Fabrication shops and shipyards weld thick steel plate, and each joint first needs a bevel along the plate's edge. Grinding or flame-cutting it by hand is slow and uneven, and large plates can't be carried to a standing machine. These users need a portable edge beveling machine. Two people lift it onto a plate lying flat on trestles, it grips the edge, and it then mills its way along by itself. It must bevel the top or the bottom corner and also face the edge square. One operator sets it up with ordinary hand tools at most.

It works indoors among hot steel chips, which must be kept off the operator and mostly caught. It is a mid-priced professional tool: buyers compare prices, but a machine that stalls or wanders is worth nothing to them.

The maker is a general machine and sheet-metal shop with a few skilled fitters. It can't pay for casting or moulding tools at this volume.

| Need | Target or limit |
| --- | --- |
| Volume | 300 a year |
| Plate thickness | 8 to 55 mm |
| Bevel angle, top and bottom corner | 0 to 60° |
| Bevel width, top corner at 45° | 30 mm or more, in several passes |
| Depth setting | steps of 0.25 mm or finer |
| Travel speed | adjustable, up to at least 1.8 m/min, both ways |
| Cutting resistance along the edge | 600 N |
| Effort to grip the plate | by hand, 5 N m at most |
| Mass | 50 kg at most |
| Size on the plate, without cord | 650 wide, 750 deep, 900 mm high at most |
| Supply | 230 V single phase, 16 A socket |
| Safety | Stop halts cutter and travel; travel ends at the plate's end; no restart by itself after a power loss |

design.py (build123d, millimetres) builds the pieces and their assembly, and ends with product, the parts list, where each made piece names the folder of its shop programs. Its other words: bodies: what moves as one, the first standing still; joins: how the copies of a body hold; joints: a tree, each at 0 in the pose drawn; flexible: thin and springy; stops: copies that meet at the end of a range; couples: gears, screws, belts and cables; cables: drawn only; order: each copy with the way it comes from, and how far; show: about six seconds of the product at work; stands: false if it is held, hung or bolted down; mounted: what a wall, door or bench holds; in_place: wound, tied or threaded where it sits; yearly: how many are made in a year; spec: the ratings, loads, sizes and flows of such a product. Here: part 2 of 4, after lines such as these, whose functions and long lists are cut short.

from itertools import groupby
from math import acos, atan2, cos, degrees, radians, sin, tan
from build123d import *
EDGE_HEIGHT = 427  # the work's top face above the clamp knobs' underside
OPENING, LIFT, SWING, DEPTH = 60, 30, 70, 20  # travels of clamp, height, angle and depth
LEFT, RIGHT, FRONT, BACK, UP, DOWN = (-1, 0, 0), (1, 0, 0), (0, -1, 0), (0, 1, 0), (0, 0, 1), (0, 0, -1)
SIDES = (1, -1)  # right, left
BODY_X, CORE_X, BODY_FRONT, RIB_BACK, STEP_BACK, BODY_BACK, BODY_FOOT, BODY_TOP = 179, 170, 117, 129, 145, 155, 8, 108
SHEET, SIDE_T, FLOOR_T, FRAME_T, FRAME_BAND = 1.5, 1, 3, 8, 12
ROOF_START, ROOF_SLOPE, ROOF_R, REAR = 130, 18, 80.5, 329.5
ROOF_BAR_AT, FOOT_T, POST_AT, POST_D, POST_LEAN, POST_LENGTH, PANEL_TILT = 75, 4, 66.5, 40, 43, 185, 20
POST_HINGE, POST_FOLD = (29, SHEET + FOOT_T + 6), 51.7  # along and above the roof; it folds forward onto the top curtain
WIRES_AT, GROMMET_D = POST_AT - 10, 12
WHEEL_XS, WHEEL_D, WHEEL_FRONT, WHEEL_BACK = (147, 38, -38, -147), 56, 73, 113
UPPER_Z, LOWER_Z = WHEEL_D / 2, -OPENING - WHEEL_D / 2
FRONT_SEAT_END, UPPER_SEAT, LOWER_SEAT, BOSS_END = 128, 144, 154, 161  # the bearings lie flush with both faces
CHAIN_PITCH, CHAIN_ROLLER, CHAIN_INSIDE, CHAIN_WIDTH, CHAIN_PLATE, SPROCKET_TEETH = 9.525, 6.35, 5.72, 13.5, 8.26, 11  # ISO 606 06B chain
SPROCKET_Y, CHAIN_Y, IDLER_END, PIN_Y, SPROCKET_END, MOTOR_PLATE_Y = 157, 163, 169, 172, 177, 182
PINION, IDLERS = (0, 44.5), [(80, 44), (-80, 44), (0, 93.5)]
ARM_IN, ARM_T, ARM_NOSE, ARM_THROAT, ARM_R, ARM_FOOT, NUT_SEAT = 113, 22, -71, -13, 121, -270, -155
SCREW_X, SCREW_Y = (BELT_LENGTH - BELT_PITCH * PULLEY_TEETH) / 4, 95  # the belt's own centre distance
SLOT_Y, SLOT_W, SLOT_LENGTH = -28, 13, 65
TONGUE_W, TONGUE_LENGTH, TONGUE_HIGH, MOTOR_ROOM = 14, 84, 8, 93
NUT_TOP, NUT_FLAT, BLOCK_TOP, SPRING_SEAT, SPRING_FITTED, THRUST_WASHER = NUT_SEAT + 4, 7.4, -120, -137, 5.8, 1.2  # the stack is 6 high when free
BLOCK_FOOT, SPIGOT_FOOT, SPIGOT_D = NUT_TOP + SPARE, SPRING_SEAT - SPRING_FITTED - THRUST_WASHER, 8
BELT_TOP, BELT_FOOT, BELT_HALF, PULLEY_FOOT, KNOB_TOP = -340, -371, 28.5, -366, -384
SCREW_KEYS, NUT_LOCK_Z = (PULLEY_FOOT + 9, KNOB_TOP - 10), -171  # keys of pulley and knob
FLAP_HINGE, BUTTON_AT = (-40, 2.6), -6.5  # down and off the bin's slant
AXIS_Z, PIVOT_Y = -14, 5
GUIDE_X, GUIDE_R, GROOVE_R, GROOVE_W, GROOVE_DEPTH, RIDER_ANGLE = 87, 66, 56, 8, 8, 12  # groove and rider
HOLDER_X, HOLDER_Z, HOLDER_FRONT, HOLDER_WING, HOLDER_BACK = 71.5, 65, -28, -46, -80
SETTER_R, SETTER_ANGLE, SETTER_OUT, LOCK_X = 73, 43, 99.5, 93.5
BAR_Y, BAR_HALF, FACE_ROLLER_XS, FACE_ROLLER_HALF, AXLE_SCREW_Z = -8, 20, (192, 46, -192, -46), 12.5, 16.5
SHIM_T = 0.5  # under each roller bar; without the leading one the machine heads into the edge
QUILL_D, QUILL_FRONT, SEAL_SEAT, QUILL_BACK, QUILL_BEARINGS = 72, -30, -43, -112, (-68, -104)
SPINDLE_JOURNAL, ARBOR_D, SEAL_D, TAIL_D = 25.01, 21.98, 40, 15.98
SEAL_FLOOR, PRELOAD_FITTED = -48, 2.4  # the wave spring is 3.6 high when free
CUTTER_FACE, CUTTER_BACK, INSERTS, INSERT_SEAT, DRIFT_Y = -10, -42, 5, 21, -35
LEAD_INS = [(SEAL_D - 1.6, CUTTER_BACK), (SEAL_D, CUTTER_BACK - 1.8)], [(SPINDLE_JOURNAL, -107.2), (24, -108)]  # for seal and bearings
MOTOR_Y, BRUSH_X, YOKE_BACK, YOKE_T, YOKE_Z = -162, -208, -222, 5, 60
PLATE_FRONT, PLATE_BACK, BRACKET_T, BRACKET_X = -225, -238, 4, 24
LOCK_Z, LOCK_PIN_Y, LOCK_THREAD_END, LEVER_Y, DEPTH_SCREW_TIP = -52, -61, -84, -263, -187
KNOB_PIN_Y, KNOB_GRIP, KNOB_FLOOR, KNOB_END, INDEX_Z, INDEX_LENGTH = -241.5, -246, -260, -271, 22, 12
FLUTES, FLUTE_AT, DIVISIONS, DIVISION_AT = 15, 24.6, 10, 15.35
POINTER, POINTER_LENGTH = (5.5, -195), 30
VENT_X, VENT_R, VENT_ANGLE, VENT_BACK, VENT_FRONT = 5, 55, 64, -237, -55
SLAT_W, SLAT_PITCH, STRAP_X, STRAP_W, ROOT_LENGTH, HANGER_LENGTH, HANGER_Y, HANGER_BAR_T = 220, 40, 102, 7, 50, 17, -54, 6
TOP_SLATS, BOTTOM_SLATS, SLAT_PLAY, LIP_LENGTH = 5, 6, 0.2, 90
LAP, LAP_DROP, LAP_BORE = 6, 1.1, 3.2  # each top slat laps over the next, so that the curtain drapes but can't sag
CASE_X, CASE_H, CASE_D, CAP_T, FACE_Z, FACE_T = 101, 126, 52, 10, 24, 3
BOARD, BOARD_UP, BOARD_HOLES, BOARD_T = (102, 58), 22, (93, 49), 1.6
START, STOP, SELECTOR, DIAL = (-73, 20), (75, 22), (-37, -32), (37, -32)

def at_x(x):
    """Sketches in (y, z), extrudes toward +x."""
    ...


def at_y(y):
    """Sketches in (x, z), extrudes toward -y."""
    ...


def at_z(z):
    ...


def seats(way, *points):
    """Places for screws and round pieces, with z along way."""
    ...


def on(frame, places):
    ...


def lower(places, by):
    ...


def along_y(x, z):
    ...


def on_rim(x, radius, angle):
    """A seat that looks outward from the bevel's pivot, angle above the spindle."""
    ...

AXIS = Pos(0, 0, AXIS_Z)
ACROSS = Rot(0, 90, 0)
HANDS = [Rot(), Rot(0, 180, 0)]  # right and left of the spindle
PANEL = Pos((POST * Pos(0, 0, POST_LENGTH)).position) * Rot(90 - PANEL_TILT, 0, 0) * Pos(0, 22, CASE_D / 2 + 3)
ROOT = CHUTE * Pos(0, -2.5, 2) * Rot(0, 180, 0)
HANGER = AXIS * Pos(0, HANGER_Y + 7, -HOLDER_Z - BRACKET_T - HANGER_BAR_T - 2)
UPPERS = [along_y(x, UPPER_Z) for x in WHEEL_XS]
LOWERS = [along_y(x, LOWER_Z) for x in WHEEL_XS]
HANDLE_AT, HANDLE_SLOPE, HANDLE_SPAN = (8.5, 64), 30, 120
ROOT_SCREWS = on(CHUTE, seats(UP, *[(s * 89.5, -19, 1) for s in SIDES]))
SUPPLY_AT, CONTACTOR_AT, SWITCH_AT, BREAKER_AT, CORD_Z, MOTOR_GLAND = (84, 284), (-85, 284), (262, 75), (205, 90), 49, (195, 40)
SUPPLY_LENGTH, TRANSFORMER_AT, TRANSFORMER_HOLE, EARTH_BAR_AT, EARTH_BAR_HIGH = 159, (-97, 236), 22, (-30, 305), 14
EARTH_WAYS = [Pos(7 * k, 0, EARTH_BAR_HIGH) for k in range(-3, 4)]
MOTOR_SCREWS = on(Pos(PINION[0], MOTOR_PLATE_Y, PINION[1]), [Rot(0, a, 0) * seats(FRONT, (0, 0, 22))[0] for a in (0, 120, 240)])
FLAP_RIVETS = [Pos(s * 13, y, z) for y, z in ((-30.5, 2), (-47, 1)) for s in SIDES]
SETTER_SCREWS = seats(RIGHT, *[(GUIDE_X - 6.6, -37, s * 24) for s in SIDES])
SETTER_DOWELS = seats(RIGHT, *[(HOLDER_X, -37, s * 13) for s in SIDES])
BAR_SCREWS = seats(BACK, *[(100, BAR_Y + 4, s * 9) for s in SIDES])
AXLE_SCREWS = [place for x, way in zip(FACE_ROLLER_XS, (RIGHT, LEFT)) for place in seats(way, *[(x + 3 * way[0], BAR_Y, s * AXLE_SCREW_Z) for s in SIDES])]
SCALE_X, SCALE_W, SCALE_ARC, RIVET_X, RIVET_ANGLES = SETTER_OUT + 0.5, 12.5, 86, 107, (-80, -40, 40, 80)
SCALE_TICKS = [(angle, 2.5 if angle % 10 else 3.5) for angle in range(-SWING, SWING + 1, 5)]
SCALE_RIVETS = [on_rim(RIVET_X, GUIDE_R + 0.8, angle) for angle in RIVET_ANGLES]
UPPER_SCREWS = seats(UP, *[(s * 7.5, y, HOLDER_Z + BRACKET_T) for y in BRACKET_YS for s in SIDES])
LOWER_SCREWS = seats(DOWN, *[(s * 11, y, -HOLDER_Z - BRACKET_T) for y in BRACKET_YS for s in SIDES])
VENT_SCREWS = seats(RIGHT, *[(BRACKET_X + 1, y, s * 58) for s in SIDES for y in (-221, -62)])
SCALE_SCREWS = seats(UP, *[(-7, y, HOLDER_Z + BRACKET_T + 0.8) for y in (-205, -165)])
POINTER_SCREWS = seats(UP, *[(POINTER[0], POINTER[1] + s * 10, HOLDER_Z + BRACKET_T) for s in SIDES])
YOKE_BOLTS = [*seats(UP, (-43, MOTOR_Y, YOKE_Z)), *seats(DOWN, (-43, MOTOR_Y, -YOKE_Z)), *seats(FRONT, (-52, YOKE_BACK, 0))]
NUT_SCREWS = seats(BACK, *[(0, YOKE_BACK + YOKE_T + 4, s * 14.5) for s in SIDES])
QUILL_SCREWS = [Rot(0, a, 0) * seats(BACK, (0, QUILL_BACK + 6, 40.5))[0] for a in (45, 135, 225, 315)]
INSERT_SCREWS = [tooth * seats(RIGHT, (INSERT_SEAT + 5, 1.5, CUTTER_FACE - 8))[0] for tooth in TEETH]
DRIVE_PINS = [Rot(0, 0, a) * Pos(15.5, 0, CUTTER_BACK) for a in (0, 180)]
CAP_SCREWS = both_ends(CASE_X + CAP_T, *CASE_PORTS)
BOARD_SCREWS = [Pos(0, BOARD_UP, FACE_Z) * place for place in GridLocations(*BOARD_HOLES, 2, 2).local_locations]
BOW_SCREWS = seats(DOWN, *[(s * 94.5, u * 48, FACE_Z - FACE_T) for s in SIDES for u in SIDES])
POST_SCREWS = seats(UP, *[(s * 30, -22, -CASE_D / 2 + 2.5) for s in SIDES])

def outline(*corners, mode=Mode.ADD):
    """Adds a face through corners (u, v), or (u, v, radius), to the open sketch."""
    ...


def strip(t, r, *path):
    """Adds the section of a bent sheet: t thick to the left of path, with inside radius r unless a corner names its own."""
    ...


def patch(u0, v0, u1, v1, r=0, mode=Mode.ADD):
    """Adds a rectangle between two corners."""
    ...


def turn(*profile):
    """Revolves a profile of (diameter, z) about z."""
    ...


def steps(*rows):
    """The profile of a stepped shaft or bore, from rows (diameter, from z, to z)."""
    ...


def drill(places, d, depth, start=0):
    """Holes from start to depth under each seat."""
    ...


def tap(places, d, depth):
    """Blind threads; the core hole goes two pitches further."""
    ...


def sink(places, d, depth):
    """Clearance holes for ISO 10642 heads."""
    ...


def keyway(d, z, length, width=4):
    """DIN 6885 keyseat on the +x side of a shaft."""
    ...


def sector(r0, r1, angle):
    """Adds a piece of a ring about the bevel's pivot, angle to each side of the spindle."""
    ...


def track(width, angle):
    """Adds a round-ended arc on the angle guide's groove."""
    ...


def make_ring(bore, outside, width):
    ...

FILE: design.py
def make_flap():
    with BuildPart() as flap:
        with BuildSketch():
            patch(-80, -37, 80, -12, 4)
        extrude(amount=1)
        drill(FLAP_RIVETS[:2], 3.2, 2)
    return flap.part


def make_turn_button():
    with BuildPart() as button:
        with BuildSketch():
            SlotCenterPoint((0, -4), (0, 0), 10)
            Circle(2.65, mode=Mode.SUBTRACT)
        extrude(amount=2)
    return button.part

# ---- Angle guides and holder

def make_angle_guide():
    with BuildPart() as guide:
        with BuildSketch(at_x(GUIDE_X)):
            with Locations((PIVOT_Y, 0)):
                Circle(GUIDE_R)
            half = [(80, 70), (8, 70), (8, 49.5), (0, 49.5, 7), (BAR_Y - 4 - SHIM_T, 44, 7)]  # the horns clear the thickest plate
            outline(*half, *[(c[0], -c[1], *c[2:]) for c in reversed(half)], mode=Mode.SUBTRACT)
        extrude(amount=ARM_IN - GUIDE_X)
        with BuildSketch(at_x(ARM_IN)), Locations((SLOT_Y, 0)):  # the height tongue is one with the guide
            SlotOverall(TONGUE_LENGTH - 0.06, TONGUE_W - 0.06, rotation=90)
        extrude(amount=TONGUE_HIGH)
        with BuildSketch(at_x(GUIDE_X)):
            track(GROOVE_W, SWING + RIDER_ANGLE)
        extrude(amount=GROOVE_DEPTH, mode=Mode.SUBTRACT)
        tap(seats(RIGHT, (ARM_IN + TONGUE_HIGH, SLOT_Y, 0)), 8, 18)
        tap(lower(BAR_SCREWS, 8), 6, 14)
        drill(SCALE_RIVETS, 2, 7)
    return guide.part


def make_angle_scale():
    with BuildPart() as band:
        with BuildSketch(at_x(SCALE_X)):
            sector(GUIDE_R, GUIDE_R + 0.8, SCALE_ARC)
        extrude(amount=SCALE_W)
        for angle, length in SCALE_TICKS:
            with Locations(on_rim(SCALE_X + 0.8 + length / 2, GUIDE_R + 0.8, angle)):
                Box(length, 0.3, 0.6, mode=Mode.SUBTRACT)
        drill(SCALE_RIVETS, 2.2, 1, -1)
    return band.part


def make_angle_setter():
    with BuildPart() as setter:
        with BuildSketch(at_x(HOLDER_X)):
            sector(30, SETTER_R, SETTER_ANGLE)
        extrude(amount=GUIDE_X - 0.05 - HOLDER_X)
        with BuildSketch(at_x(HOLDER_X)):
            sector(GUIDE_R + 0.08, SETTER_R, SETTER_ANGLE)
        extrude(amount=SETTER_OUT - HOLDER_X)
        with BuildSketch(at_x(HOLDER_X)):  # the lock screw draws this rider against the guide's lip
            track(GROOVE_W - 0.06, RIDER_ANGLE)
        extrude(amount=GUIDE_X + GROOVE_DEPTH - 0.5 - HOLDER_X)
        drill(SETTER_SCREWS, 6.6, 9)
        drill(SETTER_SCREWS, 11, 0, -6.6)
        drill(SETTER_DOWELS, 4, 0, HOLDER_X - GUIDE_X)
        drill([on_rim(LOCK_X, SETTER_R, 0)], 6, 8, -1)
        with Locations((SETTER_OUT, PIVOT_Y - (GUIDE_R + SETTER_R) / 2, 0)):  # index
            Box(0.6, 10, 1, mode=Mode.SUBTRACT)
    return setter.part


def make_cam_sleeve():
    with BuildPart() as sleeve:
        turn(*steps((8.4, 0, -8), (26, -8, -1)), (24, 0))
    return sleeve.part


def make_roller_bar():
    outer, inner = FACE_ROLLER_XS[:2]
    with BuildPart() as bar:
        with BuildSketch(at_y(BAR_Y + 4)):
            patch(inner + 3, -BAR_HALF, outer - 3, BAR_HALF)
            for x in (inner, outer):
                patch(x - 12, -FACE_ROLLER_HALF - 0.2, x + 12, FACE_ROLLER_HALF + 0.2, 2, Mode.SUBTRACT)  # round corners
        extrude(amount=8)
        sink(BAR_SCREWS, 6, 8)
        tap(lower(AXLE_SCREWS, 6), 4, 7.5)
    return bar.part


def make_roller_shim():
    with BuildPart() as shim:
        with BuildSketch(at_y(BAR_Y - 4)):
            patch(GUIDE_X + 1, -BAR_HALF, ARM_IN - 1, BAR_HALF, 1)
        extrude(amount=SHIM_T)
        drill(BAR_SCREWS, 6.6, 8 + SHIM_T)
    return shim.part


def make_roller_axle():
    with BuildPart() as axle:
        Cylinder(3.98, 2 * BAR_HALF)
        with Locations(*[(a * 5, 0, b * AXLE_SCREW_Z) for a in SIDES for b in SIDES]):
            Box(4, 8, 7.6, mode=Mode.SUBTRACT)
        drill(seats(RIGHT, *[(3, 0, s * AXLE_SCREW_Z) for s in SIDES]), 4.3, 6)
    return axle.part


def make_face_roller():
    z = FACE_ROLLER_HALF
    with BuildPart() as roller:
        turn((10, z), (10, -z), (15.4, -z), (16, 0.3 - z), (16, z - 0.3), (15.4, z))
    return roller.part


def make_holder():
    with BuildPart() as holder:
        with BuildSketch(at_y(HOLDER_FRONT)):
            RectangleRounded(2 * HOLDER_X, 2 * HOLDER_Z, 8)
        extrude(amount=HOLDER_FRONT - HOLDER_WING)
        with BuildSketch(at_y(HOLDER_FRONT)) as boss:
            Circle(44)
            Rectangle(34, 2 * HOLDER_Z)
            fillet(boss.vertices().filter_by(lambda v: abs(abs(v.X) - 17) < 0.1 and abs(v.Y) < 50), 8)
        extrude(amount=HOLDER_FRONT - HOLDER_BACK)
        drill(seats(FRONT, (0, HOLDER_BACK, 0)), QUILL_D, HOLDER_FRONT - HOLDER_BACK)
        drill(seats(DOWN, (0, LOCK_PIN_Y, -HOLDER_Z)), 12, 35)
        tap(seats(FRONT, (0, HOLDER_BACK, LOCK_Z)), 10, 18)
        tap(lower(UPPER_SCREWS[2:] + LOWER_SCREWS[2:], BRACKET_T), 5, 11)
        tap([hand * place for hand in HANDS for place in lower(SETTER_SCREWS, GUIDE_X - 6.6 - HOLDER_X)], 6, 13)
        drill([hand * place for hand in HANDS for place in SETTER_DOWELS], 4, 10)
    return holder.part


def make_bracket(side):
    """The upper (1) or lower (-1) angle that ties the mounting plate to the holder."""
    path = [(BRACKET_X, side * 52), (BRACKET_X, side * (HOLDER_Z + BRACKET_T)), (-18, side * (HOLDER_Z + BRACKET_T))]
    with BuildPart() as bracket:
        with BuildSketch(at_y(HOLDER_WING - 0.5)):
            strip(BRACKET_T, 0.8 * BRACKET_T, *path[::side])
        extrude(amount=HOLDER_WING - 0.5 - PLATE_BACK)
        drill(UPPER_SCREWS if side > 0 else LOWER_SCREWS, 5.5, BRACKET_T)
        drill(VENT_SCREWS, 4, BRACKET_T + 1)
        if side > 0:
            drill(SCALE_SCREWS, 4, BRACKET_T + 1)
            with BuildSketch(at_z(HOLDER_Z)), Locations((POINTER[0], POINTER[1] + DEPTH / 2)):
                SlotOverall(POINTER_LENGTH + DEPTH, 10, rotation=90)
            extrude(amount=BRACKET_T, mode=Mode.SUBTRACT)
    return bracket.part


def make_vent_cover():
    a = radians(VENT_ANGLE)
    knee = (VENT_R - (BRACKET_X - VENT_X) * cos(a)) / sin(a)
    with BuildPart() as cover:
        with BuildSketch(at_y(VENT_FRONT)):
            strip(1, 1, (BRACKET_X, 64), (BRACKET_X, knee), (VENT_X + VENT_R / cos(a), 0, VENT_R), (BRACKET_X, -knee), (BRACKET_X, -64))
        extrude(amount=VENT_FRONT - VENT_BACK)
        for angle, arc in ((17.5, 26), (49.5, 23), (-17.5, 26), (-49.5, 23)):
            with BuildPart(mode=Mode.PRIVATE) as slot:
                for r in (VENT_R - 3, VENT_R + 3):
                    with BuildSketch(Plane(Pos(VENT_X, 0) * Rot(0, 90 + angle, 0) * Pos(0, 0, r))):
                        SlotOverall(2 * r * tan(radians(arc / 2)), 6.5)
                loft()
            with Locations(*[(0, -204 + 12 * k) for k in range(9)]):
                add(slot.part, mode=Mode.SUBTRACT)
        drill(VENT_SCREWS, 4.5, 1)
    return cover.part


def make_vent_end():
    with BuildPart() as end:
        with BuildSketch(at_y(VENT_BACK + 1)):
            with Locations((VENT_X, 0)):
                Circle(VENT_R)
            patch(-60, -60, BRACKET_X + 4, 60, mode=Mode.SUBTRACT)
        extrude(amount=1)
    return end.part

def make_mounting_plate():
    with BuildPart() as plate:
        with BuildSketch(at_y(PLATE_FRONT)):
            Rectangle(34, 2 * HOLDER_Z)
        extrude(amount=PLATE_FRONT - PLATE_BACK)
        drill(seats(FRONT, (0, PLATE_BACK, 0)), 12, 13)
        drill(seats(FRONT, (0, PLATE_BACK, LOCK_Z)), 12.5, 13)
        drill(seats(FRONT, (0, PLATE_BACK, LOCK_Z)), 18, 2)
        tap(lower(UPPER_SCREWS[:2] + LOWER_SCREWS[:2], BRACKET_T), 5, 11)
        with BuildSketch(at_y(PLATE_BACK + 0.3)), Locations((0, INDEX_Z)):  # the knob's index
            SlotOverall(INDEX_LENGTH, 1, rotation=90)
        extrude(amount=0.3, mode=Mode.SUBTRACT)
    return plate.part


def make_depth_screw():  # M14 x 2
    with BuildPart() as screw:
        turn((0, DEPTH_SCREW_TIP), (12, DEPTH_SCREW_TIP),
             *steps((14, DEPTH_SCREW_TIP - 1, YOKE_BACK + 4), (11, YOKE_BACK + 4, YOKE_BACK - 0.2), (22, YOKE_BACK - 0.2, PLATE_FRONT), (11.96, PLATE_FRONT, -257.5)), (11, -258), (0, -258))
        drill(seats(RIGHT, (6, 0, KNOB_PIN_Y)), 3, 12)
    return screw.part

def make_depth_nut():
    with BuildPart() as nut:
        turn(*steps((14, YOKE_BACK + 15, YOKE_BACK), (20, YOKE_BACK, YOKE_BACK + YOKE_T), (38, YOKE_BACK + YOKE_T, YOKE_BACK + YOKE_T + 4), (20, YOKE_BACK + YOKE_T + 4, YOKE_BACK + 15)))
        drill(on(along_y(0, 0).inverse(), NUT_SCREWS), 4.5, 4)
    return nut.part


def make_depth_knob():
    neck = PLATE_BACK - 0.1
    with BuildPart() as knob:
        turn(*steps((12, KNOB_FLOOR, neck), (30, neck, KNOB_GRIP), (39, KNOB_GRIP, KNOB_END + 1)), (37, KNOB_END), (0, KNOB_END), (0, KNOB_FLOOR))
        with Locations((0, 0, KNOB_FLOOR)), PolarLocations(FLUTE_AT, FLUTES):
            Cylinder(6, 30, mode=Mode.SUBTRACT)
        with Locations((0, 0, neck)), PolarLocations(DIVISION_AT, DIVISIONS, 90):  # divisions of 0.2 mm
            Cylinder(0.75, 4, mode=Mode.SUBTRACT)
        drill(seats(RIGHT, (15, 0, KNOB_PIN_Y)), 3, 30)
    return knob.part


def make_lock_rod():
    """Its M10 end runs in the holder, and its cone lifts the lock pin."""
    rim = LOCK_PIN_Y - 6
    with BuildPart() as rod:
        turn((0, rim + 3), (4, rim + 3), *steps((10, rim, LOCK_THREAD_END), (7.7, LOCK_THREAD_END, LOCK_THREAD_END - 3), (12, LOCK_THREAD_END - 3, LEVER_Y),
                                                 (7.97, LEVER_Y, LEVER_Y - 12)), (0, LEVER_Y - 12))
        drill(seats(RIGHT, (4, 0, LEVER_Y - 6)), 3, 8)
    return rod.part


def make_lock_pin():  # with the rod drawn back, its stem stands on the lower bracket and keeps its cone ready
    with BuildPart() as pin:
        turn((0, -QUILL_D / 2), (11.96, -QUILL_D / 2), (11.96, LOCK_Z + 5), (3, LOCK_Z + 0.52), (3, 0.5 - HOLDER_Z), (0, 0.5 - HOLDER_Z))
    return pin.part


# ---- Milling unit

def make_motor_bracket():
    inner = YOKE_Z - YOKE_T
    with BuildPart() as yoke:
        with BuildSketch(at_x(-67)):
            strip(YOKE_T, 5, (-140, YOKE_Z), (YOKE_BACK, YOKE_Z), (YOKE_BACK, -YOKE_Z), (-140, -YOKE_Z))
        extrude(amount=85)
        with BuildSketch(at_z(-YOKE_Z)):
            outline((-67, YOKE_BACK), (18, YOKE_BACK), (18, -140, 20), (-67, -140, 20))
        extrude(amount=2 * YOKE_Z, mode=Mode.INTERSECT)
        with BuildSketch(at_y(-130)):  # room for the lock rod
            patch(-20, -70, 30, -40, 4)
        extrude(amount=100, mode=Mode.SUBTRACT)
        for face, at in ((at_z(inner), (-30, -192)), (at_y(YOKE_BACK + YOKE_T), (-30, 30))):
            with BuildSketch(face), Locations(at):
                SlotOverall(60, 14)
            extrude(amount=YOKE_T, mode=Mode.SUBTRACT)
        drill(YOKE_BOLTS, 15, YOKE_T)
        drill(seats(FRONT, (0, YOKE_BACK, 0)), 20.2, YOKE_T)
        drill(lower(NUT_SCREWS, 4) + lower(POINTER_SCREWS, HOLDER_Z + BRACKET_T - YOKE_Z), 4, YOKE_T)
    return yoke.part


def make_depth_pointer():
    """It also keeps the milling unit from turning, and ends its travel."""
    top = HOLDER_Z + BRACKET_T
    with BuildPart() as pointer:
        with BuildSketch(at_z(YOKE_Z)), Locations(POINTER):
            SlotOverall(POINTER_LENGTH - 0.1, 9.7, rotation=90)
        extrude(amount=top - YOKE_Z)
        drill(POINTER_SCREWS, 4.5, top - YOKE_Z)
        with Locations((*POINTER, top)):
            Box(10, 1, 0.6, mode=Mode.SUBTRACT)
    return pointer.part


def make_spindle_body():  # 6205 seats with room for a wave spring, a DIN 472 groove, and a seal seat with lead-in and floor
    front, rear = QUILL_BEARINGS
    shoulder = front + 15 + PRELOAD_FITTED
    with BuildPart() as body:
        turn((60, QUILL_FRONT), (60, SEAL_SEAT), (48.2, SEAL_SEAT),
             *steps((47, SEAL_SEAT - 1, SEAL_FLOOR), (43, SEAL_FLOOR, shoulder), (52, shoulder, rear), (55, rear, rear - 2.15), (52, rear - 2.15, QUILL_BACK),
                    (90, QUILL_BACK, QUILL_BACK + 6), (QUILL_D - 0.08, QUILL_BACK + 6, QUILL_FRONT - 1)), (QUILL_D - 2, QUILL_FRONT))
        drill(on(along_y(0, 0).inverse(), QUILL_SCREWS), 5.5, 6)
        drill(seats(FRONT, (0, -QUILL_D / 2, DRIFT_Y)), 6.2, 8)  # a drift through here holds the head while its screw is turned
    return body.part


def make_spindle():
    front, rear = QUILL_BEARINGS
    nose = CUTTER_BACK + 10
    with BuildPart() as spindle:
        turn((0, nose), (21, nose), (ARBOR_D, nose - 0.5), (ARBOR_D, CUTTER_BACK), *LEAD_INS[0], (SEAL_D, front + 16),
             *steps((32, front + 16, front + 15), (SPINDLE_JOURNAL, front + 15, front - 2), (24.7, front - 2, rear + 17), (SPINDLE_JOURNAL, rear + 17, rear), (23.9, rear, rear - 1.3)),
             (SPINDLE_JOURNAL, rear - 1.3), *LEAD_INS[1], *steps((TAIL_D, -108, -134.5)), (15, -135), (0, -135))
        tap([Pos(0, 0, nose)], 12, 27.5)
        drill(DRIVE_PINS, 4, 7)
        keyway(16, -123, 16, 5)
    return spindle.part


def make_mass_sleeve():  # spaces the bearings and evens out the cut
    front, rear = QUILL_BEARINGS
    with BuildPart() as sleeve:
        turn(*steps((25.05, front, rear + 15), (32, rear + 15, rear + 16), (48, rear + 16, front - 1), (32, front - 1, front)))
    return sleeve.part


def make_milling_head():
    face = CUTTER_FACE - 1
    with BuildPart() as head:
        turn(*steps((19, face, face - 12.5), (13, face - 12.5, CUTTER_BACK + 11), (22, CUTTER_BACK + 11, CUTTER_BACK), (50, CUTTER_BACK, face)))
        with BuildSketch(at_z(face)), PolarLocations(0, INSERTS):
            with BuildSketch(mode=Mode.PRIVATE) as pocket:  # insert seat, and the gullet ahead of it
                outline((INSERT_SEAT, -4.5, 1.6), (30, -4.5), (30, 17), (15.5, 17, 4.5), (15.5, 7, 4.5), (INSERT_SEAT, 7))
            add(pocket.sketch)
        extrude(amount=-15, mode=Mode.SUBTRACT)
        drill(INSERT_SCREWS, 4, 18, 5)
        drill(DRIVE_PINS, 4.2, 0, -5)
        drill([Rot(0, 0, a) * seats(BACK, (0, 25, DRIFT_Y))[0] for a in (0, 180)], 6.2, 9)
    return head.part


# ---- Chip curtains

def curl(y, bore, way, x0, x1):
    """Three quarters of a knuckle under the leaf's top face, curling toward way."""
    with BuildSketch(at_x(x0)) as section, Locations((y, 1 - bore / 2)):
        Circle(bore / 2 + 1)
        Circle(bore / 2, mode=Mode.SUBTRACT)
        Rectangle(3, 3, align=(Align.MAX if way > 0 else Align.MIN, Align.MIN), mode=Mode.SUBTRACT)
    extrude(section.sketch, x1 - x0)


def make_leaf(length, knuckle=True, straps=True, lapped=False):
    """A curtain leaf: its knuckle grips a pin at y = 0, and its two straps turn on the next leaf's pin. Lapped, its edge lies on that leaf."""
    half, gap = SLAT_W / 2, STRAP_W / 2 + 1.2
    end = -length - LAP if lapped else 2.6 - length if straps else -length
    relief, bore = (3, LAP_BORE) if lapped else (6, 2 + 2 * SLAT_PLAY)
    with BuildPart() as leaf:
        with BuildSketch(at_z(1)):
            r = () if straps else (2,)
            outline((-half, end, *r), (half, end, *r), (half, 0), (-half, 0))
            for x in (STRAP_X, -STRAP_X):
                if knuckle:
                    patch(x - gap, -6, x + gap, 0, mode=Mode.SUBTRACT)
                if straps:
                    patch(x - gap, -length - LAP, x + gap, relief - length, mode=Mode.SUBTRACT)
                    patch(x - STRAP_W / 2, -length, x + STRAP_W / 2, relief - length)
        extrude(amount=1)
        for x0, x1 in [(-half, -STRAP_X - gap), (gap - STRAP_X, STRAP_X - gap), (STRAP_X + gap, half)] * knuckle:
            curl(0, 2, 1, x0, x1)
        for x in [STRAP_X, -STRAP_X] * straps:
            curl(-length, bore, -1, x - STRAP_W / 2, x + STRAP_W / 2)
    return leaf.part


def make_slat():
    return make_leaf(SLAT_PITCH)


def make_top_slat():
    return make_leaf(SLAT_PITCH, lapped=True)


def make_first_slat():
    with BuildPart() as slat:
        add(make_leaf(SLAT_PITCH - LAP, lapped=True))
        with Locations(*[(s * SLAT_W / 2, -24.5, 1.5) for s in SIDES]):  # it lifts past the upper dowels for steep bevels
            Box(18, 7, 1, mode=Mode.SUBTRACT)
    return slat.part


def make_end_slat():
    return make_leaf(SLAT_PITCH, straps=False)


def make_curtain_lip():
    with BuildPart() as lip:
        add(make_leaf(LIP_LENGTH, straps=False))
        with BuildSketch():
            with Locations((3.5, -LIP_LENGTH)):
                Circle(58)
            patch(-15.5, 44 - LIP_LENGTH, 22.5, 70 - LIP_LENGTH, 1)
        extrude(amount=2, mode=Mode.SUBTRACT)
    return lip.part


def make_curtain_root():
    with BuildPart() as root:
        add(make_leaf(ROOT_LENGTH, knuckle=False))
        drill(on(ROOT.inverse(), ROOT_SCREWS), 4.5, 1)
    return root.part


def make_curtain_hanger():
    with BuildPart() as hanger:
        add(make_leaf(HANGER_LENGTH, knuckle=False))
        drill(on(HANGER.inverse() * AXIS, LOWER_SCREWS[4:]), 5.5, 0, -HANGER_BAR_T - 2)
    return hanger.part


def make_hanger_bar(length=96, width=14):
    with BuildPart() as bar:
        with BuildSketch(at_z(-HOLDER_Z - BRACKET_T - HANGER_BAR_T)), Locations((0, HANGER_Y)):
            RectangleRounded(length, width, 1)
        extrude(amount=HANGER_BAR_T)
        drill(LOWER_SCREWS[4:], 5.5, 0, -HANGER_BAR_T)
    return bar.part


def make_hanger_strip():  # it carries the hanger's ends from underneath
    return make_hanger_bar(2 * STRAP_X, 12)


def make_rod(d, length):
    with BuildPart() as rod:
        Cylinder(d / 2, length, align=(Align.CENTER, Align.CENTER, Align.MIN))
    return rod.part


# ---- Post and control panel

def make_post_hinge():
    at, high = POST_HINGE
    with BuildPart() as hinge:
        with BuildSketch(at_y(at - 1.5)):
            strip(2, 2, (-24.2, high + 6), (-24.2, SHEET), (24.2, SHEET), (24.2, high + 6))
        extrude(amount=11.5)
        for x in (22.2, -24.2):
            with BuildSketch(at_x(x)):
                outline((at - 13, high - 5.5), (at + 6.5, high - 5.5, 5), (at + 6.5, high + 6.5, 6.4), (at - 13, high + 6.5, 0.4))
            extrude(amount=2)
        drill(seats(RIGHT, (25, at, high)), 6.6, 50)
    return hinge.part


def make_post_foot():
    half = [(19, POST_HINGE[0]), (19, 40, 2), (44, 40, 5), (44, 94, 2), (38.5, 94, 1), (38.5, ROOF_BAR_AT - 5.5, 3.4), (31.5, ROOF_BAR_AT - 5.5, 3.4), (31.5, 94, 1)]
    with BuildPart() as foot:
        with BuildSketch(at_z(SHEET)):
            outline(*half, *[(-c[0], *c[1:]) for c in reversed(half)])
            with Locations((0, POST_AT)):
                SlotOverall(38, 30, rotation=90, mode=Mode.SUBTRACT)
        extrude(amount=FOOT_T)
    return foot.part


def make_post():
    with BuildPart() as post:
        Cylinder(POST_D / 2, 3 * POST_LENGTH)
        Cylinder(POST_D / 2 - 2, 3 * POST_LENGTH, mode=Mode.SUBTRACT)
        split(bisect_by=Plane(Rot(ROOF_SLOPE - POST_LEAN, 0, 0)))
        split(bisect_by=Plane(Pos(0, 0, POST_LENGTH) * Rot(90 - PANEL_TILT - POST_LEAN, 0, 0)), keep=Keep.BOTTOM)
    return post.part


def make_post_flange():
    with BuildPart() as flange:
        with BuildSketch(at_z(-CASE_D / 2 - 3)), Locations((0, -22)):
            RectangleRounded(76, 56, 14)
            Circle(15, mode=Mode.SUBTRACT)
        extrude(amount=3)
        drill(POST_SCREWS, 6.6, 6)
    return flange.part


def make_panel_case():
    h, d = CASE_H / 2, CASE_D / 2
    with BuildPart() as case:
        with BuildSketch(at_x(0)):
            RectangleRounded(CASE_H, CASE_D, 4)
            half = [(h - 7, d + 1), (h - 7, FACE_Z + 0.2), (h - 3, FACE_Z + 0.2), (h - 3, FACE_Z - FACE_T - 0.2), (h - 10, FACE_Z - FACE_T - 0.2, 1), (h - 10, 14, 2), (h - 3, 14, 2),
                    (h - 3, -14, 2), (h - 10, -14, 2), (h - 10, 2.5 - d, 2)]
            outline(*half, *[(-c[0], *c[1:]) for c in reversed(half)], mode=Mode.SUBTRACT)
            with GridLocations(CASE_H, 4.5, 2, 9):  # ribs
                Rectangle(1.4, 2.2, mode=Mode.SUBTRACT)
        extrude(amount=CASE_X, both=True)
        tap(lower(CAP_SCREWS, CAP_T), 3, 8)
        drill(POST_SCREWS, 6.6, 3)
        drill([Pos(0, -22, 2.5 - d)], GROMMET_D, 3)
    return case.part


def make_panel_cap():
    with BuildPart() as cap:
        with BuildSketch(at_x(CASE_X)):
            RectangleRounded(CASE_H + 3, CASE_D + 3, 6)
        extrude(amount=CAP_T)
        fillet(cap.edges().group_by(Axis.X)[-1], 2)
        drill(CAP_SCREWS[:4], 3.4, CAP_T)
        drill(CAP_SCREWS[:4], 6.5, 4)
    return cap.part


def make_panel_face():
    with BuildPart() as face:
        with BuildSketch(at_z(FACE_Z - FACE_T)):
            Rectangle(2 * CASE_X - 0.4, CASE_H - 6.4)
            with Locations((0, BOARD_UP)):
                RectangleRounded(76, 56, 4, mode=Mode.SUBTRACT)
            with Locations(START, STOP, SELECTOR, DIAL):
                Circle(11.2, mode=Mode.SUBTRACT)  # IEC 60947-5-1 holes for 22 mm operators
        extrude(amount=FACE_T)
        drill(BOW_SCREWS, 4.5, FACE_T)
        sink(BOARD_SCREWS, 3, FACE_T)
    return face.part


def make_control_board():
    with BuildPart() as board:
        with BuildSketch():
            RectangleRounded(*BOARD, 2)
            with GridLocations(*BOARD_HOLES, 2, 2):
                Circle(1.6, mode=Mode.SUBTRACT)
        extrude(amount=BOARD_T)
    return board.part


# ---- Bought: fasteners, bearings and keys

def hex_socket(z, d, depth):
    with BuildSketch(at_z(z)) as socket:
        RegularPolygon(d / 2, 6, major_radius=False)
    extrude(socket.sketch, -depth, mode=Mode.SUBTRACT)


def make_button_screw(d, length):
    head, k = {3: 5.7, 4: 7.6, 5: 9.5, 6: 10.5}[d], 0.55 * d
    with BuildPart() as screw:
        with BuildSketch(Plane.XZ):
            with BuildLine():
                Polyline((0.2 * head, k), (0, k), (0, -length), (d / 2, -length), (d / 2, 0), (head / 2, 0), (head / 2, 0.15 * k))
                RadiusArc((0.2 * head, k), (head / 2, 0.15 * k), 0.6 * head)
            make_face()
        revolve(axis=Axis.Z)
        hex_socket(k, {3: 2, 4: 2.5, 5: 3, 6: 4}[d], 0.6 * k)
    return screw.part


def make_cap_screw(d, length):
    head, key = {3: (5.5, 2.5), 4: (7, 3), 5: (8.5, 4), 6: (10, 5), 8: (13, 6), 12: (18, 10)}[d]
    with BuildPart() as screw:
        turn((0, -length), *steps((d, -length, 0), (head, 0, 0.9 * d)), (head - 0.2 * d, d), (0, d))
        hex_socket(d, key, 0.55 * d)
    return screw.part


def make_sunk_screw(d, length):
    with BuildPart() as screw:
        turn((0, -length), (d, -length), (d, -0.62 * d), (2.24 * d, 0), (0, 0))
        hex_socket(0, {3: 2, 4: 2.5, 6: 4}[d], 0.4 * d)
    return screw.part


def make_cross_screw(d, length):
    with BuildPart() as screw:
        turn((0, -length), (d, -length), (d, -0.62 * d), (2.24 * d, 0), (0, 0))
        for angle in (0, 90):
            Box(1.1 * d, 0.25 * d, 0.4 * d, rotation=(0, 0, angle), align=(Align.CENTER, Align.CENTER, Align.MAX), mode=Mode.SUBTRACT)
    return screw.part


def make_set_screw(d, length):
    with BuildPart() as screw:
        add(make_stud(d, length))
        hex_socket(0, d / 2, 0.7 * d)
    return screw.part


def make_stud(d, length):
    with BuildPart() as stud:
        turn((0, -length), (0.8 * d, -length), (d, 0.1 * d - length), (d, 0), (0, 0))
    return stud.part


def make_hexagon(flats, high, bore=0, shank=None, dome=0):
    """A nut (bore), a bolt (shank: diameter and length), and either with a dome over it."""
    with BuildPart() as piece:
        with BuildSketch():
            RegularPolygon(flats / 2, 6, major_radius=False)
        extrude(amount=high)
        if dome:
            r = 0.475 * flats
            Cylinder(r, dome - r, align=(Align.CENTER, Align.CENTER, Align.MIN))
            with Locations((0, 0, dome - r)):
                Sphere(r, 0, 90, align=None)
        if bore:
            drill([Pos()], bore, 0, -0.6 * dome or -high)
        if shank:
            Cylinder(shank[0] / 2, shank[1], align=(Align.CENTER, Align.CENTER, Align.MAX))
    return piece.part


def make_nylon_nut(d, flats, high, total):
    with BuildPart() as nut:
        add(make_hexagon(flats, high, d))
        turn((d, high), (0.94 * flats, high), (0.8 * flats, total), (d, total))
    return nut.part


def make_clinch_nut():  # M4
    with BuildPart() as nut:
        turn(*steps((4, 2, -0.9), (5.4, -0.9, 0), (7.9, 0, 2)))
    return nut.part


def make_rivet(d, grip, heads=2):
    with BuildPart() as rivet:
        half = [(0, 0.6 * d), (d, 0.48 * d), (1.75 * d, 0), (d, 0)]
        turn(*half, *([(w, -grip - z) for w, z in reversed(half)] if heads == 2 else [(d, -grip), (0, -grip)]))
    return rivet.part


def make_circlip(bore, outside, t, gap=2):
    with BuildPart() as clip:
        add(make_ring(bore, outside, t))
        Box(outside, gap, 3 * t, align=(Align.MAX, Align.CENTER, Align.CENTER), mode=Mode.SUBTRACT)
    return clip.part


def make_bearing(bore, middle, outside, width):
    a, b, rib = 0.3 * width, 0.7 * width, middle + (outside - bore) / 10
    with BuildPart() as inner:
        turn(*steps((bore, width, 0), (middle, 0, a), (rib, a, b), (middle, b, width)))
    with BuildPart() as outer:
        turn(*steps((outside, width, 0), (middle + 0.5, 0, a - 0.03), (rib + 0.06, a - 0.03, b + 0.03), (middle + 0.5, b + 0.03, width)))
    return inner.part, outer.part


def make_key(d, length, width=4):
    with BuildPart() as key:
        with BuildSketch(at_x(d / 2 - 0.6 * width - 0.1)):
            SlotOverall(length, width, rotation=90)
        extrude(amount=width)
    return key.part


def make_spring_stack():  # four disc springs in series
    h, t, bore, outside = SPRING_FITTED / 4, 1, SPIGOT_D + 0.2, 18
    with BuildPart() as stack:
        turn((bore, 0), (bore, t), *steps((outside - 0.1, h - 0.02, h + 0.02), (bore, 2 * h - t, 2 * h + t), (outside - 0.1, 3 * h - 0.02, 3 * h + 0.02), (bore, 4 * h - t, 4 * h),
                                          (outside, 3 * h + t, 3 * h - t), (bore + 0.8, 2 * h + 0.02, 2 * h - 0.02), (outside, h + t, h - t)))
    return stack.part


def keyed_bore(d, z0, z1, width=4):
    drill([Pos(0, 0, z1)], d, z1 - z0)
    with Locations((d / 2, 0, (z0 + z1) / 2)):
        Box(0.9 * width, width, z1 - z0, mode=Mode.SUBTRACT)


# ---- Bought: wheels, drives, levers and electrics

def make_wheel(width, recess, bore=12, key=4, hub=0):
    """Polyurethane on a keyed hub; the circlip lies in the recess at z = 0, and the hub's nose bears on the bearing's inner ring."""
    with BuildPart() as wheel:
        Cylinder(WHEEL_D / 2, width, align=(Align.CENTER, Align.CENTER, Align.MIN))
        fillet(wheel.edges().filter_by(GeomType.CIRCLE), 2.5)
        if hub:
            turn((0, width), *steps((28, width, width + hub - 1), (21.2, width + hub - 1, width + hub)), (0, width + hub))
        drill([Pos(0, 0, recess)], 28, recess)
        with Locations((0, 0, width - 0.5)):
            add(make_ring(43, 44, 0.5), mode=Mode.SUBTRACT)
        keyed_bore(bore, 0, width + hub, key)
    return wheel.part

PITCH_RADIUS = CHAIN_PITCH / 2 / sin(radians(180 / SPROCKET_TEETH))


def make_sprocket(pinned=True):  # drawn to the chain's seat
    bore, hub, start, end = (15, 22, SPROCKET_Y, SPROCKET_END) if pinned else (10, 18, SPROCKET_Y + 0.1, IDLER_END - 0.1)
    front, back = CHAIN_Y - 2.65, CHAIN_Y + 2.65
    with BuildPart() as sprocket:
        turn(*steps((bore, end, start), (hub, start, front), (2 * PITCH_RADIUS - CHAIN_ROLLER, front, back), (hub, back, end)))
        if pinned:
            drill(seats(RIGHT, (hub / 2, 0, PIN_Y)), 4, hub)
    return sprocket.part

def make_chain():
    """It passes under each wheel's sprocket, and over the side idlers and the pinion between them."""
    a, b, c, d = [(x, UPPER_Z) for x in WHEEL_XS]
    wheels = [(a, 1), (IDLERS[2], 1), (d, 1), (IDLERS[1], -1), (c, 1), (PINION, -1), (b, 1), (IDLERS[0], -1)]

    def side(out):
        runs = []
        for (p, u), (q, v) in zip(wheels, wheels[1:] + wheels[:1]):
            span, r, s = Vector(q) - Vector(p), u * PITCH_RADIUS, v * PITCH_RADIUS
            normal = Vector(1, 0).rotate(Axis.Z, degrees(atan2(span.Y, span.X) - acos((r - s) / span.length)))
            runs.append((Vector(p) + normal * (r + out), Vector(q) + normal * (s + out)))
        with BuildLine() as loop:
            for (start, end), (onward, _) in zip(runs, runs[1:] + runs[:1]):
                Line(start, end)
                TangentArc(end, onward, tangent=end - start)
        return Face(loop.wire())

    plates = (CHAIN_WIDTH - CHAIN_INSIDE) / 2
    with BuildPart() as chain:
        for y, width, high in ((CHAIN_Y + CHAIN_WIDTH / 2, plates, CHAIN_PLATE), (CHAIN_Y + CHAIN_INSIDE / 2, CHAIN_INSIDE, CHAIN_ROLLER), (CHAIN_Y - CHAIN_INSIDE / 2, plates, CHAIN_PLATE)):
            with BuildSketch(at_y(y)):
                add(side(high / 2))
                add(side(-high / 2), mode=Mode.SUBTRACT)
            extrude(amount=width)
    return chain.part


GEARMOTOR_AXIS, GEARMOTOR_END = (MOTOR_PLATE_Y + 40, PINION[1] + 28), 145


def make_gearmotor():
    with BuildPart() as motor:
        with Locations(along_y(*PINION)):
            add(make_ring(17.1, 60, 55).moved(Pos(0, 0, MOTOR_PLATE_Y + 5)))
        for start, end, radius in ((-20, 31, 16), (31, GEARMOTOR_END, 32)):
            with BuildSketch(at_x(start)), Locations(GEARMOTOR_AXIS):
                Circle(radius)
            extrude(amount=end - start)
        drill(lower(MOTOR_SCREWS, 5), 6, 13)
    return motor.part


def make_gearmotor_shaft():
    with BuildPart() as shaft:
        turn((0, SPROCKET_Y), *steps((15, SPROCKET_Y, SPROCKET_END), (17, SPROCKET_END, MOTOR_PLATE_Y + 55)), (0, MOTOR_PLATE_Y + 55))
        drill(seats(RIGHT, (7.5, 0, PIN_Y)), 4, 15)
    return shaft.part


def make_pulley():  # flanged
    top = BELT_TOP - 7.1
    with BuildPart() as pulley:
        turn((0, PULLEY_FOOT), *steps((43, PULLEY_FOOT, PULLEY_FOOT + 1.5), (37, PULLEY_FOOT + 1.5, top - 1.5), (43, top - 1.5, top)), (0, top))
        keyed_bore(12, PULLEY_FOOT, BELT_TOP)
    return pulley.part


def make_belt():
    with BuildPart() as belt:
        with BuildSketch(at_z(PULLEY_FOOT + 2)), Locations((0, SCREW_Y)):
            SlotCenterToCenter(2 * SCREW_X, 41)
            SlotCenterToCenter(2 * SCREW_X, 37, mode=Mode.SUBTRACT)
        extrude(amount=15)
    return belt.part


def make_clamp_knob():
    with BuildPart() as knob:
        with BuildSketch(Plane.XZ):
            outline((0, KNOB_TOP), (10, KNOB_TOP, 1), (13.5, -406, 7), (30, -409, 5), (30, -EDGE_HEIGHT, 5), (0, -EDGE_HEIGHT))
        revolve(axis=Axis.Z)
        keyed_bore(12, KNOB_TOP - 20.5, KNOB_TOP)
        drill(seats(LEFT, (-14, 0, SCREW_KEYS[1])), 4, 12)
    return knob.part


def make_side_handle():
    with BuildPart() as handle:
        with BuildLine() as path:
            FilletPolyline((-HANDLE_SPAN / 2, 0, 0), (-HANDLE_SPAN / 2, 0, 41), (HANDLE_SPAN / 2, 0, 41), (HANDLE_SPAN / 2, 0, 0), radius=17)
        with BuildSketch(), Locations((-HANDLE_SPAN / 2, 0)):
            SlotOverall(25, 16, rotation=90)
        sweep(path=path.line)
        drill(seats(DOWN, *[(s * HANDLE_SPAN / 2, 0, 0) for s in SIDES]), 8, 14)
    return handle.part


def make_cam_stud():
    with BuildPart() as stud:
        turn((0, -35), *steps((8, -35, 0), (22, 0, 4)), (20, 5), *steps((8, 5, 21)), (0, 21))
    return stud.part


def make_cam_lever():
    with BuildPart() as lever:
        with BuildSketch(at_x(0)):
            with Locations((0, 15)):
                Circle(10)
            outline((0, 24.9), (-45, 27, 120), (-82, 22, 2), (-82, 16, 2), (-45, 20, 120), (-14, 18, 8), (-6, 8))
        extrude(amount=10.5, both=True)
        Box(8.4, 19, 60, mode=Mode.SUBTRACT)
        for s in SIDES:  # the ends of the pin
            with Locations(seats((s, 0, 0), (s * 10, 0, 16))[0]):
                add(make_ring(7, 8.5, 1), mode=Mode.SUBTRACT)
    return lever.part


def make_lock_lever():
    with BuildPart() as lever:
        turn((8, LEVER_Y), (12, LEVER_Y), (15, LEVER_Y - 2), (15, LEVER_Y - 15), (12, LEVER_Y - 17), (4, LEVER_Y - 17), (4, LEVER_Y - 15), (0, LEVER_Y - 15), (0, LEVER_Y - 12), (8, LEVER_Y - 12))
        for x, z, size in ((-5, LEVER_Y - 12, (11, 8)), (-46, LEVER_Y - 23, (9, 6))):
            with BuildSketch(at_x(x)), Locations((0, z)):
                RectangleRounded(*size, 2.5)
        loft()
        drill(seats(RIGHT, (8, 0, LEVER_Y - 6)), 3, 16)
    return lever.part


def make_angle_motor():
    def barrel(*rows):  # x, width, height, corner radius
        sections = []
        for x, *size in rows:
            with BuildSketch(at_x(x)) as section, Locations((MOTOR_Y, 0)):
                RectangleRounded(*size)
            sections.append(section.sketch)
        loft(sections, ruled=True)

    with BuildPart() as motor:
        barrel((-345, 96, 80, 28), (-287, 99, 96, 36))  # the cap's hood, notched for a cable sleeve
        with BuildSketch(at_z(-50)):
            patch(-350, -220, -280, -100)
        extrude(amount=78, mode=Mode.SUBTRACT)
        with BuildSketch(at_z(0)):
            outline((-345, MOTOR_Y + 35, 10), (-345, MOTOR_Y - 35, 10), (-287, MOTOR_Y - 40), (-287, MOTOR_Y + 42))
            with Locations((-346, MOTOR_Y)):
                Circle(16, mode=Mode.SUBTRACT)
        extrude(amount=50, mode=Mode.INTERSECT)
        barrel((-322, 76, 62, 22), (-313, 94, 82, 30), (-287, 98, 95, 36))  # cap
        barrel((-288, 94, 92, 34), (-85, 94, 92, 34))  # the floor of the seams
        barrel((-285, 101, 98, 37), (-242, 101, 98, 37))  # speed controller
        barrel((-240, 101, 98, 37), (-135, 101, 98, 37), (-102, 107, 107, 40), (-89, 110, 110, 41))  # stator housing
        barrel((-87, 110, 110, 41), (-72, 108, 108, 40), (-45, 90, 96, 34), (-22, 50, 80, 20))  # gear head
        with BuildSketch(at_y(MOTOR_Y - 46)):  # flats for the rating plates
            patch(-238, -20, -198, 20)
        extrude(amount=5)
        with BuildSketch(at_z(46)):
            patch(-178, MOTOR_Y - 7, -140, MOTOR_Y + 7)
        extrude(amount=3.5)
        with BuildSketch(at_y(QUILL_BACK)):
            Circle(45)
            patch(-50, -36, 0, 36)
        extrude(amount=71)
        with BuildSketch(at_y(QUILL_BACK + 3)):
            Circle(25.98)
        extrude(amount=3)
        with Locations(*lower(YOKE_BOLTS, YOKE_T + 15)):
            Cylinder(13, 30)
        with Locations(*[Pos(BRUSH_X, MOTOR_Y) * hand * Pos(0, 0, 46) for hand in HANDS]):  # brush caps
            Cone(28, 21, 22)
            with Locations((0, 0, 10)):
                add(make_ring(31, 35, 1), mode=Mode.SUBTRACT)
                Box(2, 16, 4, mode=Mode.SUBTRACT)
        with BuildSketch(at_y(MOTOR_Y - 40)), Locations((-262, 0)):  # speed dial in its well
            RectangleRounded(38, 44, 3)
        extrude(amount=12)
        with BuildSketch(at_y(MOTOR_Y - 49)), Locations((-262, 0)):
            Ellipse(10, 16)
        extrude(amount=3, mode=Mode.SUBTRACT)
        with Locations(Pos(-262, MOTOR_Y - 41) * Rot(0, 90, 0)):
            Cylinder(12, 6)
        drill(seats(BACK, (0, QUILL_BACK, 0)), 24.1, 4, -3)
        drill(seats(BACK, (0, QUILL_BACK, 0)), 30.1, 28.1, 3.9)
        drill(lower(YOKE_BOLTS, YOKE_T), 14, 20)
        drill(lower(QUILL_SCREWS, 6), 5, 16)
    return motor.part


def make_gear_hub():  # the motor's hollow output
    with BuildPart() as hub:
        turn((0, QUILL_BACK), *steps((24, QUILL_BACK, QUILL_BACK - 4), (30, QUILL_BACK - 4, QUILL_BACK - 28)), (0, QUILL_BACK - 28))
        keyed_bore(16, QUILL_BACK - 26, QUILL_BACK, 5)
    return hub.part


def make_insert():  # tangential, with a raked cutting edge and relief behind it
    with BuildPart() as insert:
        with BuildSketch(at_z(CUTTER_FACE)):
            outline((INSERT_SEAT, -4.5, 1.7), (INSERT_SEAT + 5, -4.5), (INSERT_SEAT + 5, 8), (INSERT_SEAT, 6.8))
        extrude(amount=-16)
        with BuildSketch(at_x(INSERT_SEAT)):
            outline((-4.5, CUTTER_FACE - 0.9), (8, CUTTER_FACE), (-4.5, CUTTER_FACE))
        extrude(amount=5, mode=Mode.SUBTRACT)
        sink(INSERT_SCREWS[:1], 4, 5)
    return insert.part


def make_flap_hinge(moving):
    y, z = FLAP_HINGE
    with BuildPart() as leaf:
        with BuildSketch(at_z(1 if moving else 0)):
            patch(-20, y + (3 if moving else -3), 20, y + (14 if moving else -11), 1.5)
            for x0, x1 in [(-9.8, 9.8)] if moving else [(-20, -10), (10, 20)]:
                patch(x0, y, x1, y + (5 if moving else -5))
        extrude(amount=1)
        with Locations(*seats(RIGHT, *[(x, y, z) for x in ([0] if moving else [-15, 15])])):
            Cylinder(2.5, 19.6 if moving else 10)
        with Locations(*seats(RIGHT, (0, y, z))):
            Cylinder(1.05 if moving else 1, 20, mode=Mode.SUBTRACT if moving else Mode.ADD)
        drill(FLAP_RIVETS, 3.2, 2)
    return leaf.part


def make_unit(length, width, high, span, room=0, thread=(4, 9)):
    """A boxed unit with two threads underneath, and room for a roller."""
    with BuildPart() as unit:
        Box(length, width, high, align=(Align.CENTER, Align.CENTER, Align.MIN))
        drill(seats(DOWN, *[(s * span / 2, 0, 0) for s in SIDES]), *thread)
        if room:
            with Locations(*seats(BACK, (0, 0, room / 2 - BODY_FOOT))):
                Cylinder(room / 2 + 0.5, 16.2, mode=Mode.SUBTRACT)
    return unit.part


def make_transformer():  # the spindle motor's live core runs through it
    with BuildPart() as transformer:
        add(make_unit(32, 14, 36, 24))
        drill(seats(FRONT, (0, -7, TRANSFORMER_HOLE)), 9, 14)
    return transformer.part


def make_earth_bar():  # one terminal for each wire
    with BuildPart() as bar:
        add(make_unit(54, 10, EARTH_BAR_HIGH, 42))
        drill(EARTH_WAYS, 3, 3)
    return bar.part


def make_plate_sensor():
    with BuildPart() as sensor:
        with BuildSketch():
            RectangleRounded(16, 26, 2)
        extrude(amount=5)
        sink([Pos(0, 0, 5)], 3, 5)
    return sensor.part


def make_breaker():
    with BuildPart() as breaker:
        Box(29, 14, 40, align=(Align.CENTER, Align.CENTER, Align.MAX))
        turn((0, 0), *steps((12, 0, 10), (7, 10, 15)), (0, 15))
    return breaker.part


def make_operator(bezel, high, d=22):
    """The fixed part of a panel switch: bezel, threaded neck and contacts."""
    with BuildPart() as operator:
        turn((0, -34), *steps((d - 2, -34, -14), (d, -14, 0), (bezel, 0, high - 2)), (bezel - 3, high), (12.2, high), (12.2, -6), (0, -6))
    return operator.part


def make_twin_operator():
    with BuildPart() as operator:
        turn((0, -34), *steps((20, -34, -14), (22, -14, 0)), (0, 0))
        for width, length, z in ((32, 56, 4), (29, 53, 11)):
            with BuildSketch():
                RectangleRounded(width, length, 8)
            extrude(amount=z)
        with BuildSketch(at_z(5)), GridLocations(1, 28, 1, 2):
            RectangleRounded(24.4, 20.4, 5)
        extrude(amount=6, mode=Mode.SUBTRACT)
    return operator.part


def make_push_button(high):
    with BuildPart() as button:
        with BuildSketch(at_z(8)):
            RectangleRounded(24, 20, 4.8)
        extrude(amount=high - 8)
        with Locations((0, 0, high - 0.4)):
            add(make_ring(15, 16, 1), mode=Mode.SUBTRACT)
    return button.part


def make_switch_lever():
    with BuildPart() as lever:
        turn((0, -5.9), *steps((12, -5.9, 11.1), (24, 11.1, 14)), (0, 14))
        with BuildSketch(at_x(0)):
            outline((13, 13), (12, 27, 3), (-6, 28, 40), (-27, 22, 2), (-27, 13))
        extrude(amount=4.5, both=True)
    return lever.part


def make_dial_knob():
    with BuildPart() as knob:
        turn((0, -5.9), *steps((12, -5.9, 11.1), (19, 11.1, 15), (12, 15, 28)), (10, 29), (0, 29))
        with Locations((0, 0, 21)):
            Box(2.5, 16, 12)
    return knob.part


def make_stop_mushroom():
    with BuildPart() as head:
        turn((0, -2), *steps((12, -2, 11), (24, 11, 14), (32, 14, 27)), (29, 29), (0, 29))
        with Locations((0, 0, 28.5)):
            add(make_ring(8, 10, 1), mode=Mode.SUBTRACT)
            add(make_ring(19, 22, 1), mode=Mode.SUBTRACT)
    return head.part


def make_bow_handle():
    knee, grip = Vector(0, 0, 12), Vector(0, 0, 12) + Vector(0, 0, 36).rotate(Axis.Y, 49)
    with BuildPart() as bow:
        with BuildLine() as path:
            FilletPolyline(*[p + Vector(0, -48) for p in (Vector(), knee, grip)], *[p + Vector(0, 48) for p in (grip, knee, Vector())], radius=11)
        with BuildSketch(), Locations((0, -48)):
            Circle(4.5)
        sweep(path=path.line)
        with Locations(*[(0, u * 48, 1.5) for u in SIDES]):
            Cylinder(6, 3)
        drill(seats(DOWN, (0, 48, 0), (0, -48, 0)), 4, 9)
    return bow.part


def make_display():
    with BuildPart() as display:
        add(make_control_board())
        with BuildSketch(at_z(BOARD_T)):
            RectangleRounded(75, 55, 3.5)
        extrude(amount=6)
    return display.part


def make_gland():
    with BuildPart() as gland:
        add(make_hexagon(19, 3.5, shank=(16, 8)))
        turn((0, 3.5), *steps((15.2, 3.5, 5.5), (21.2, 5.5, 19)), (15.2, 25), (0, 25))
        drill([Pos(0, 0, 25)], 9, 33)
    return gland.part


def make_grommet(wall):
    with BuildPart() as grommet:
        turn(*steps((8, wall + 1.5, -1.5), (GROMMET_D + 4, -1.5, 0), (GROMMET_D, 0, wall), (GROMMET_D + 4, wall, wall + 1.5)))
    return grommet.part


def make_cable_clip():
    with BuildPart() as clip:
        with BuildSketch(at_x(0)):
            patch(-5, 0, 10, 1.6)
            with Locations((10, 4.8)):
                Circle(4.8)
                Circle(4, mode=Mode.SUBTRACT)
        extrude(amount=5, both=True)
        drill([Pos(0, 0, 1.6)], 4.5, 1.6)
    return clip.part


def make_plug():  # IEC 60309, 16 A, two poles and earth
    with BuildPart() as plug:
        turn((0, 0), (38, 0), (38, -36), (43.5, -36), (43.5, 20), (30, 40), (14, 55), (0, 55))
        with Locations((0, 0, -18)), PolarLocations(8.75, 3):
            Cylinder(2.5, 36)
        with Locations((8.75, 0, -18)):  # the earth pin is thicker
            Cylinder(3.5, 36)
    return plug.part


def make_lug():
    with BuildPart() as lug:
        with BuildSketch():
            Circle(4)
            patch(0, -2, 14, 2)
            Circle(2.15, mode=Mode.SUBTRACT)
        extrude(amount=0.8)
        with Locations(*seats(RIGHT, (11, 0, 2.4))):
            Cylinder(2.2, 6)
    return lug.part


def make_label(width, length, r):
    with BuildPart() as label:
        with BuildSketch():
            RectangleRounded(width, length, r)
        extrude(amount=0.3)
    return label.part


if __name__ == "__main__":
    m4x5, m4x6, m4x8, m4x10, m4x16, m5x12 = *[make_button_screw(4, length) for length in (5, 6, 8, 10, 16)], make_button_screw(5, 12)
    (inner_6202, outer_6202), (inner_6902, outer_6902), (inner_6205, outer_6205) = make_bearing(15, 21.4, 35, 11), make_bearing(15, 19.2, 28, 7), make_bearing(25, 33.6, 52, 15)
    m6_washer, m6_nut, sprocket, sprocket_pin = make_ring(6.4, 12, 1.6), make_hexagon(10, 5.2, 6), make_sprocket(), Pos(-11, 0, PIN_Y) * ACROSS * make_rod(4, 22)
    bearings_6202 = lower(UPPERS + LOWERS, -BODY_FRONT) + lower(UPPERS, -UPPER_SEAT)
    guides = on(AXIS, HANDS)
    face_rollers = [AXIS * Pos(x, BAR_Y) for x in FACE_ROLLER_XS]
    main_switch = seats(LEFT, (-CORE_X - SIDE_T, *SWITCH_AT))[0]
    breaker = seats(LEFT, (-CORE_X, *BREAKER_AT))[0]
    glands = seats(BACK, (0, REAR + SHEET, CORD_Z)) + seats(LEFT, (-CORE_X - SIDE_T, *MOTOR_GLAND))
    board_stack = on(PANEL, lower(BOARD_SCREWS, FACE_T))
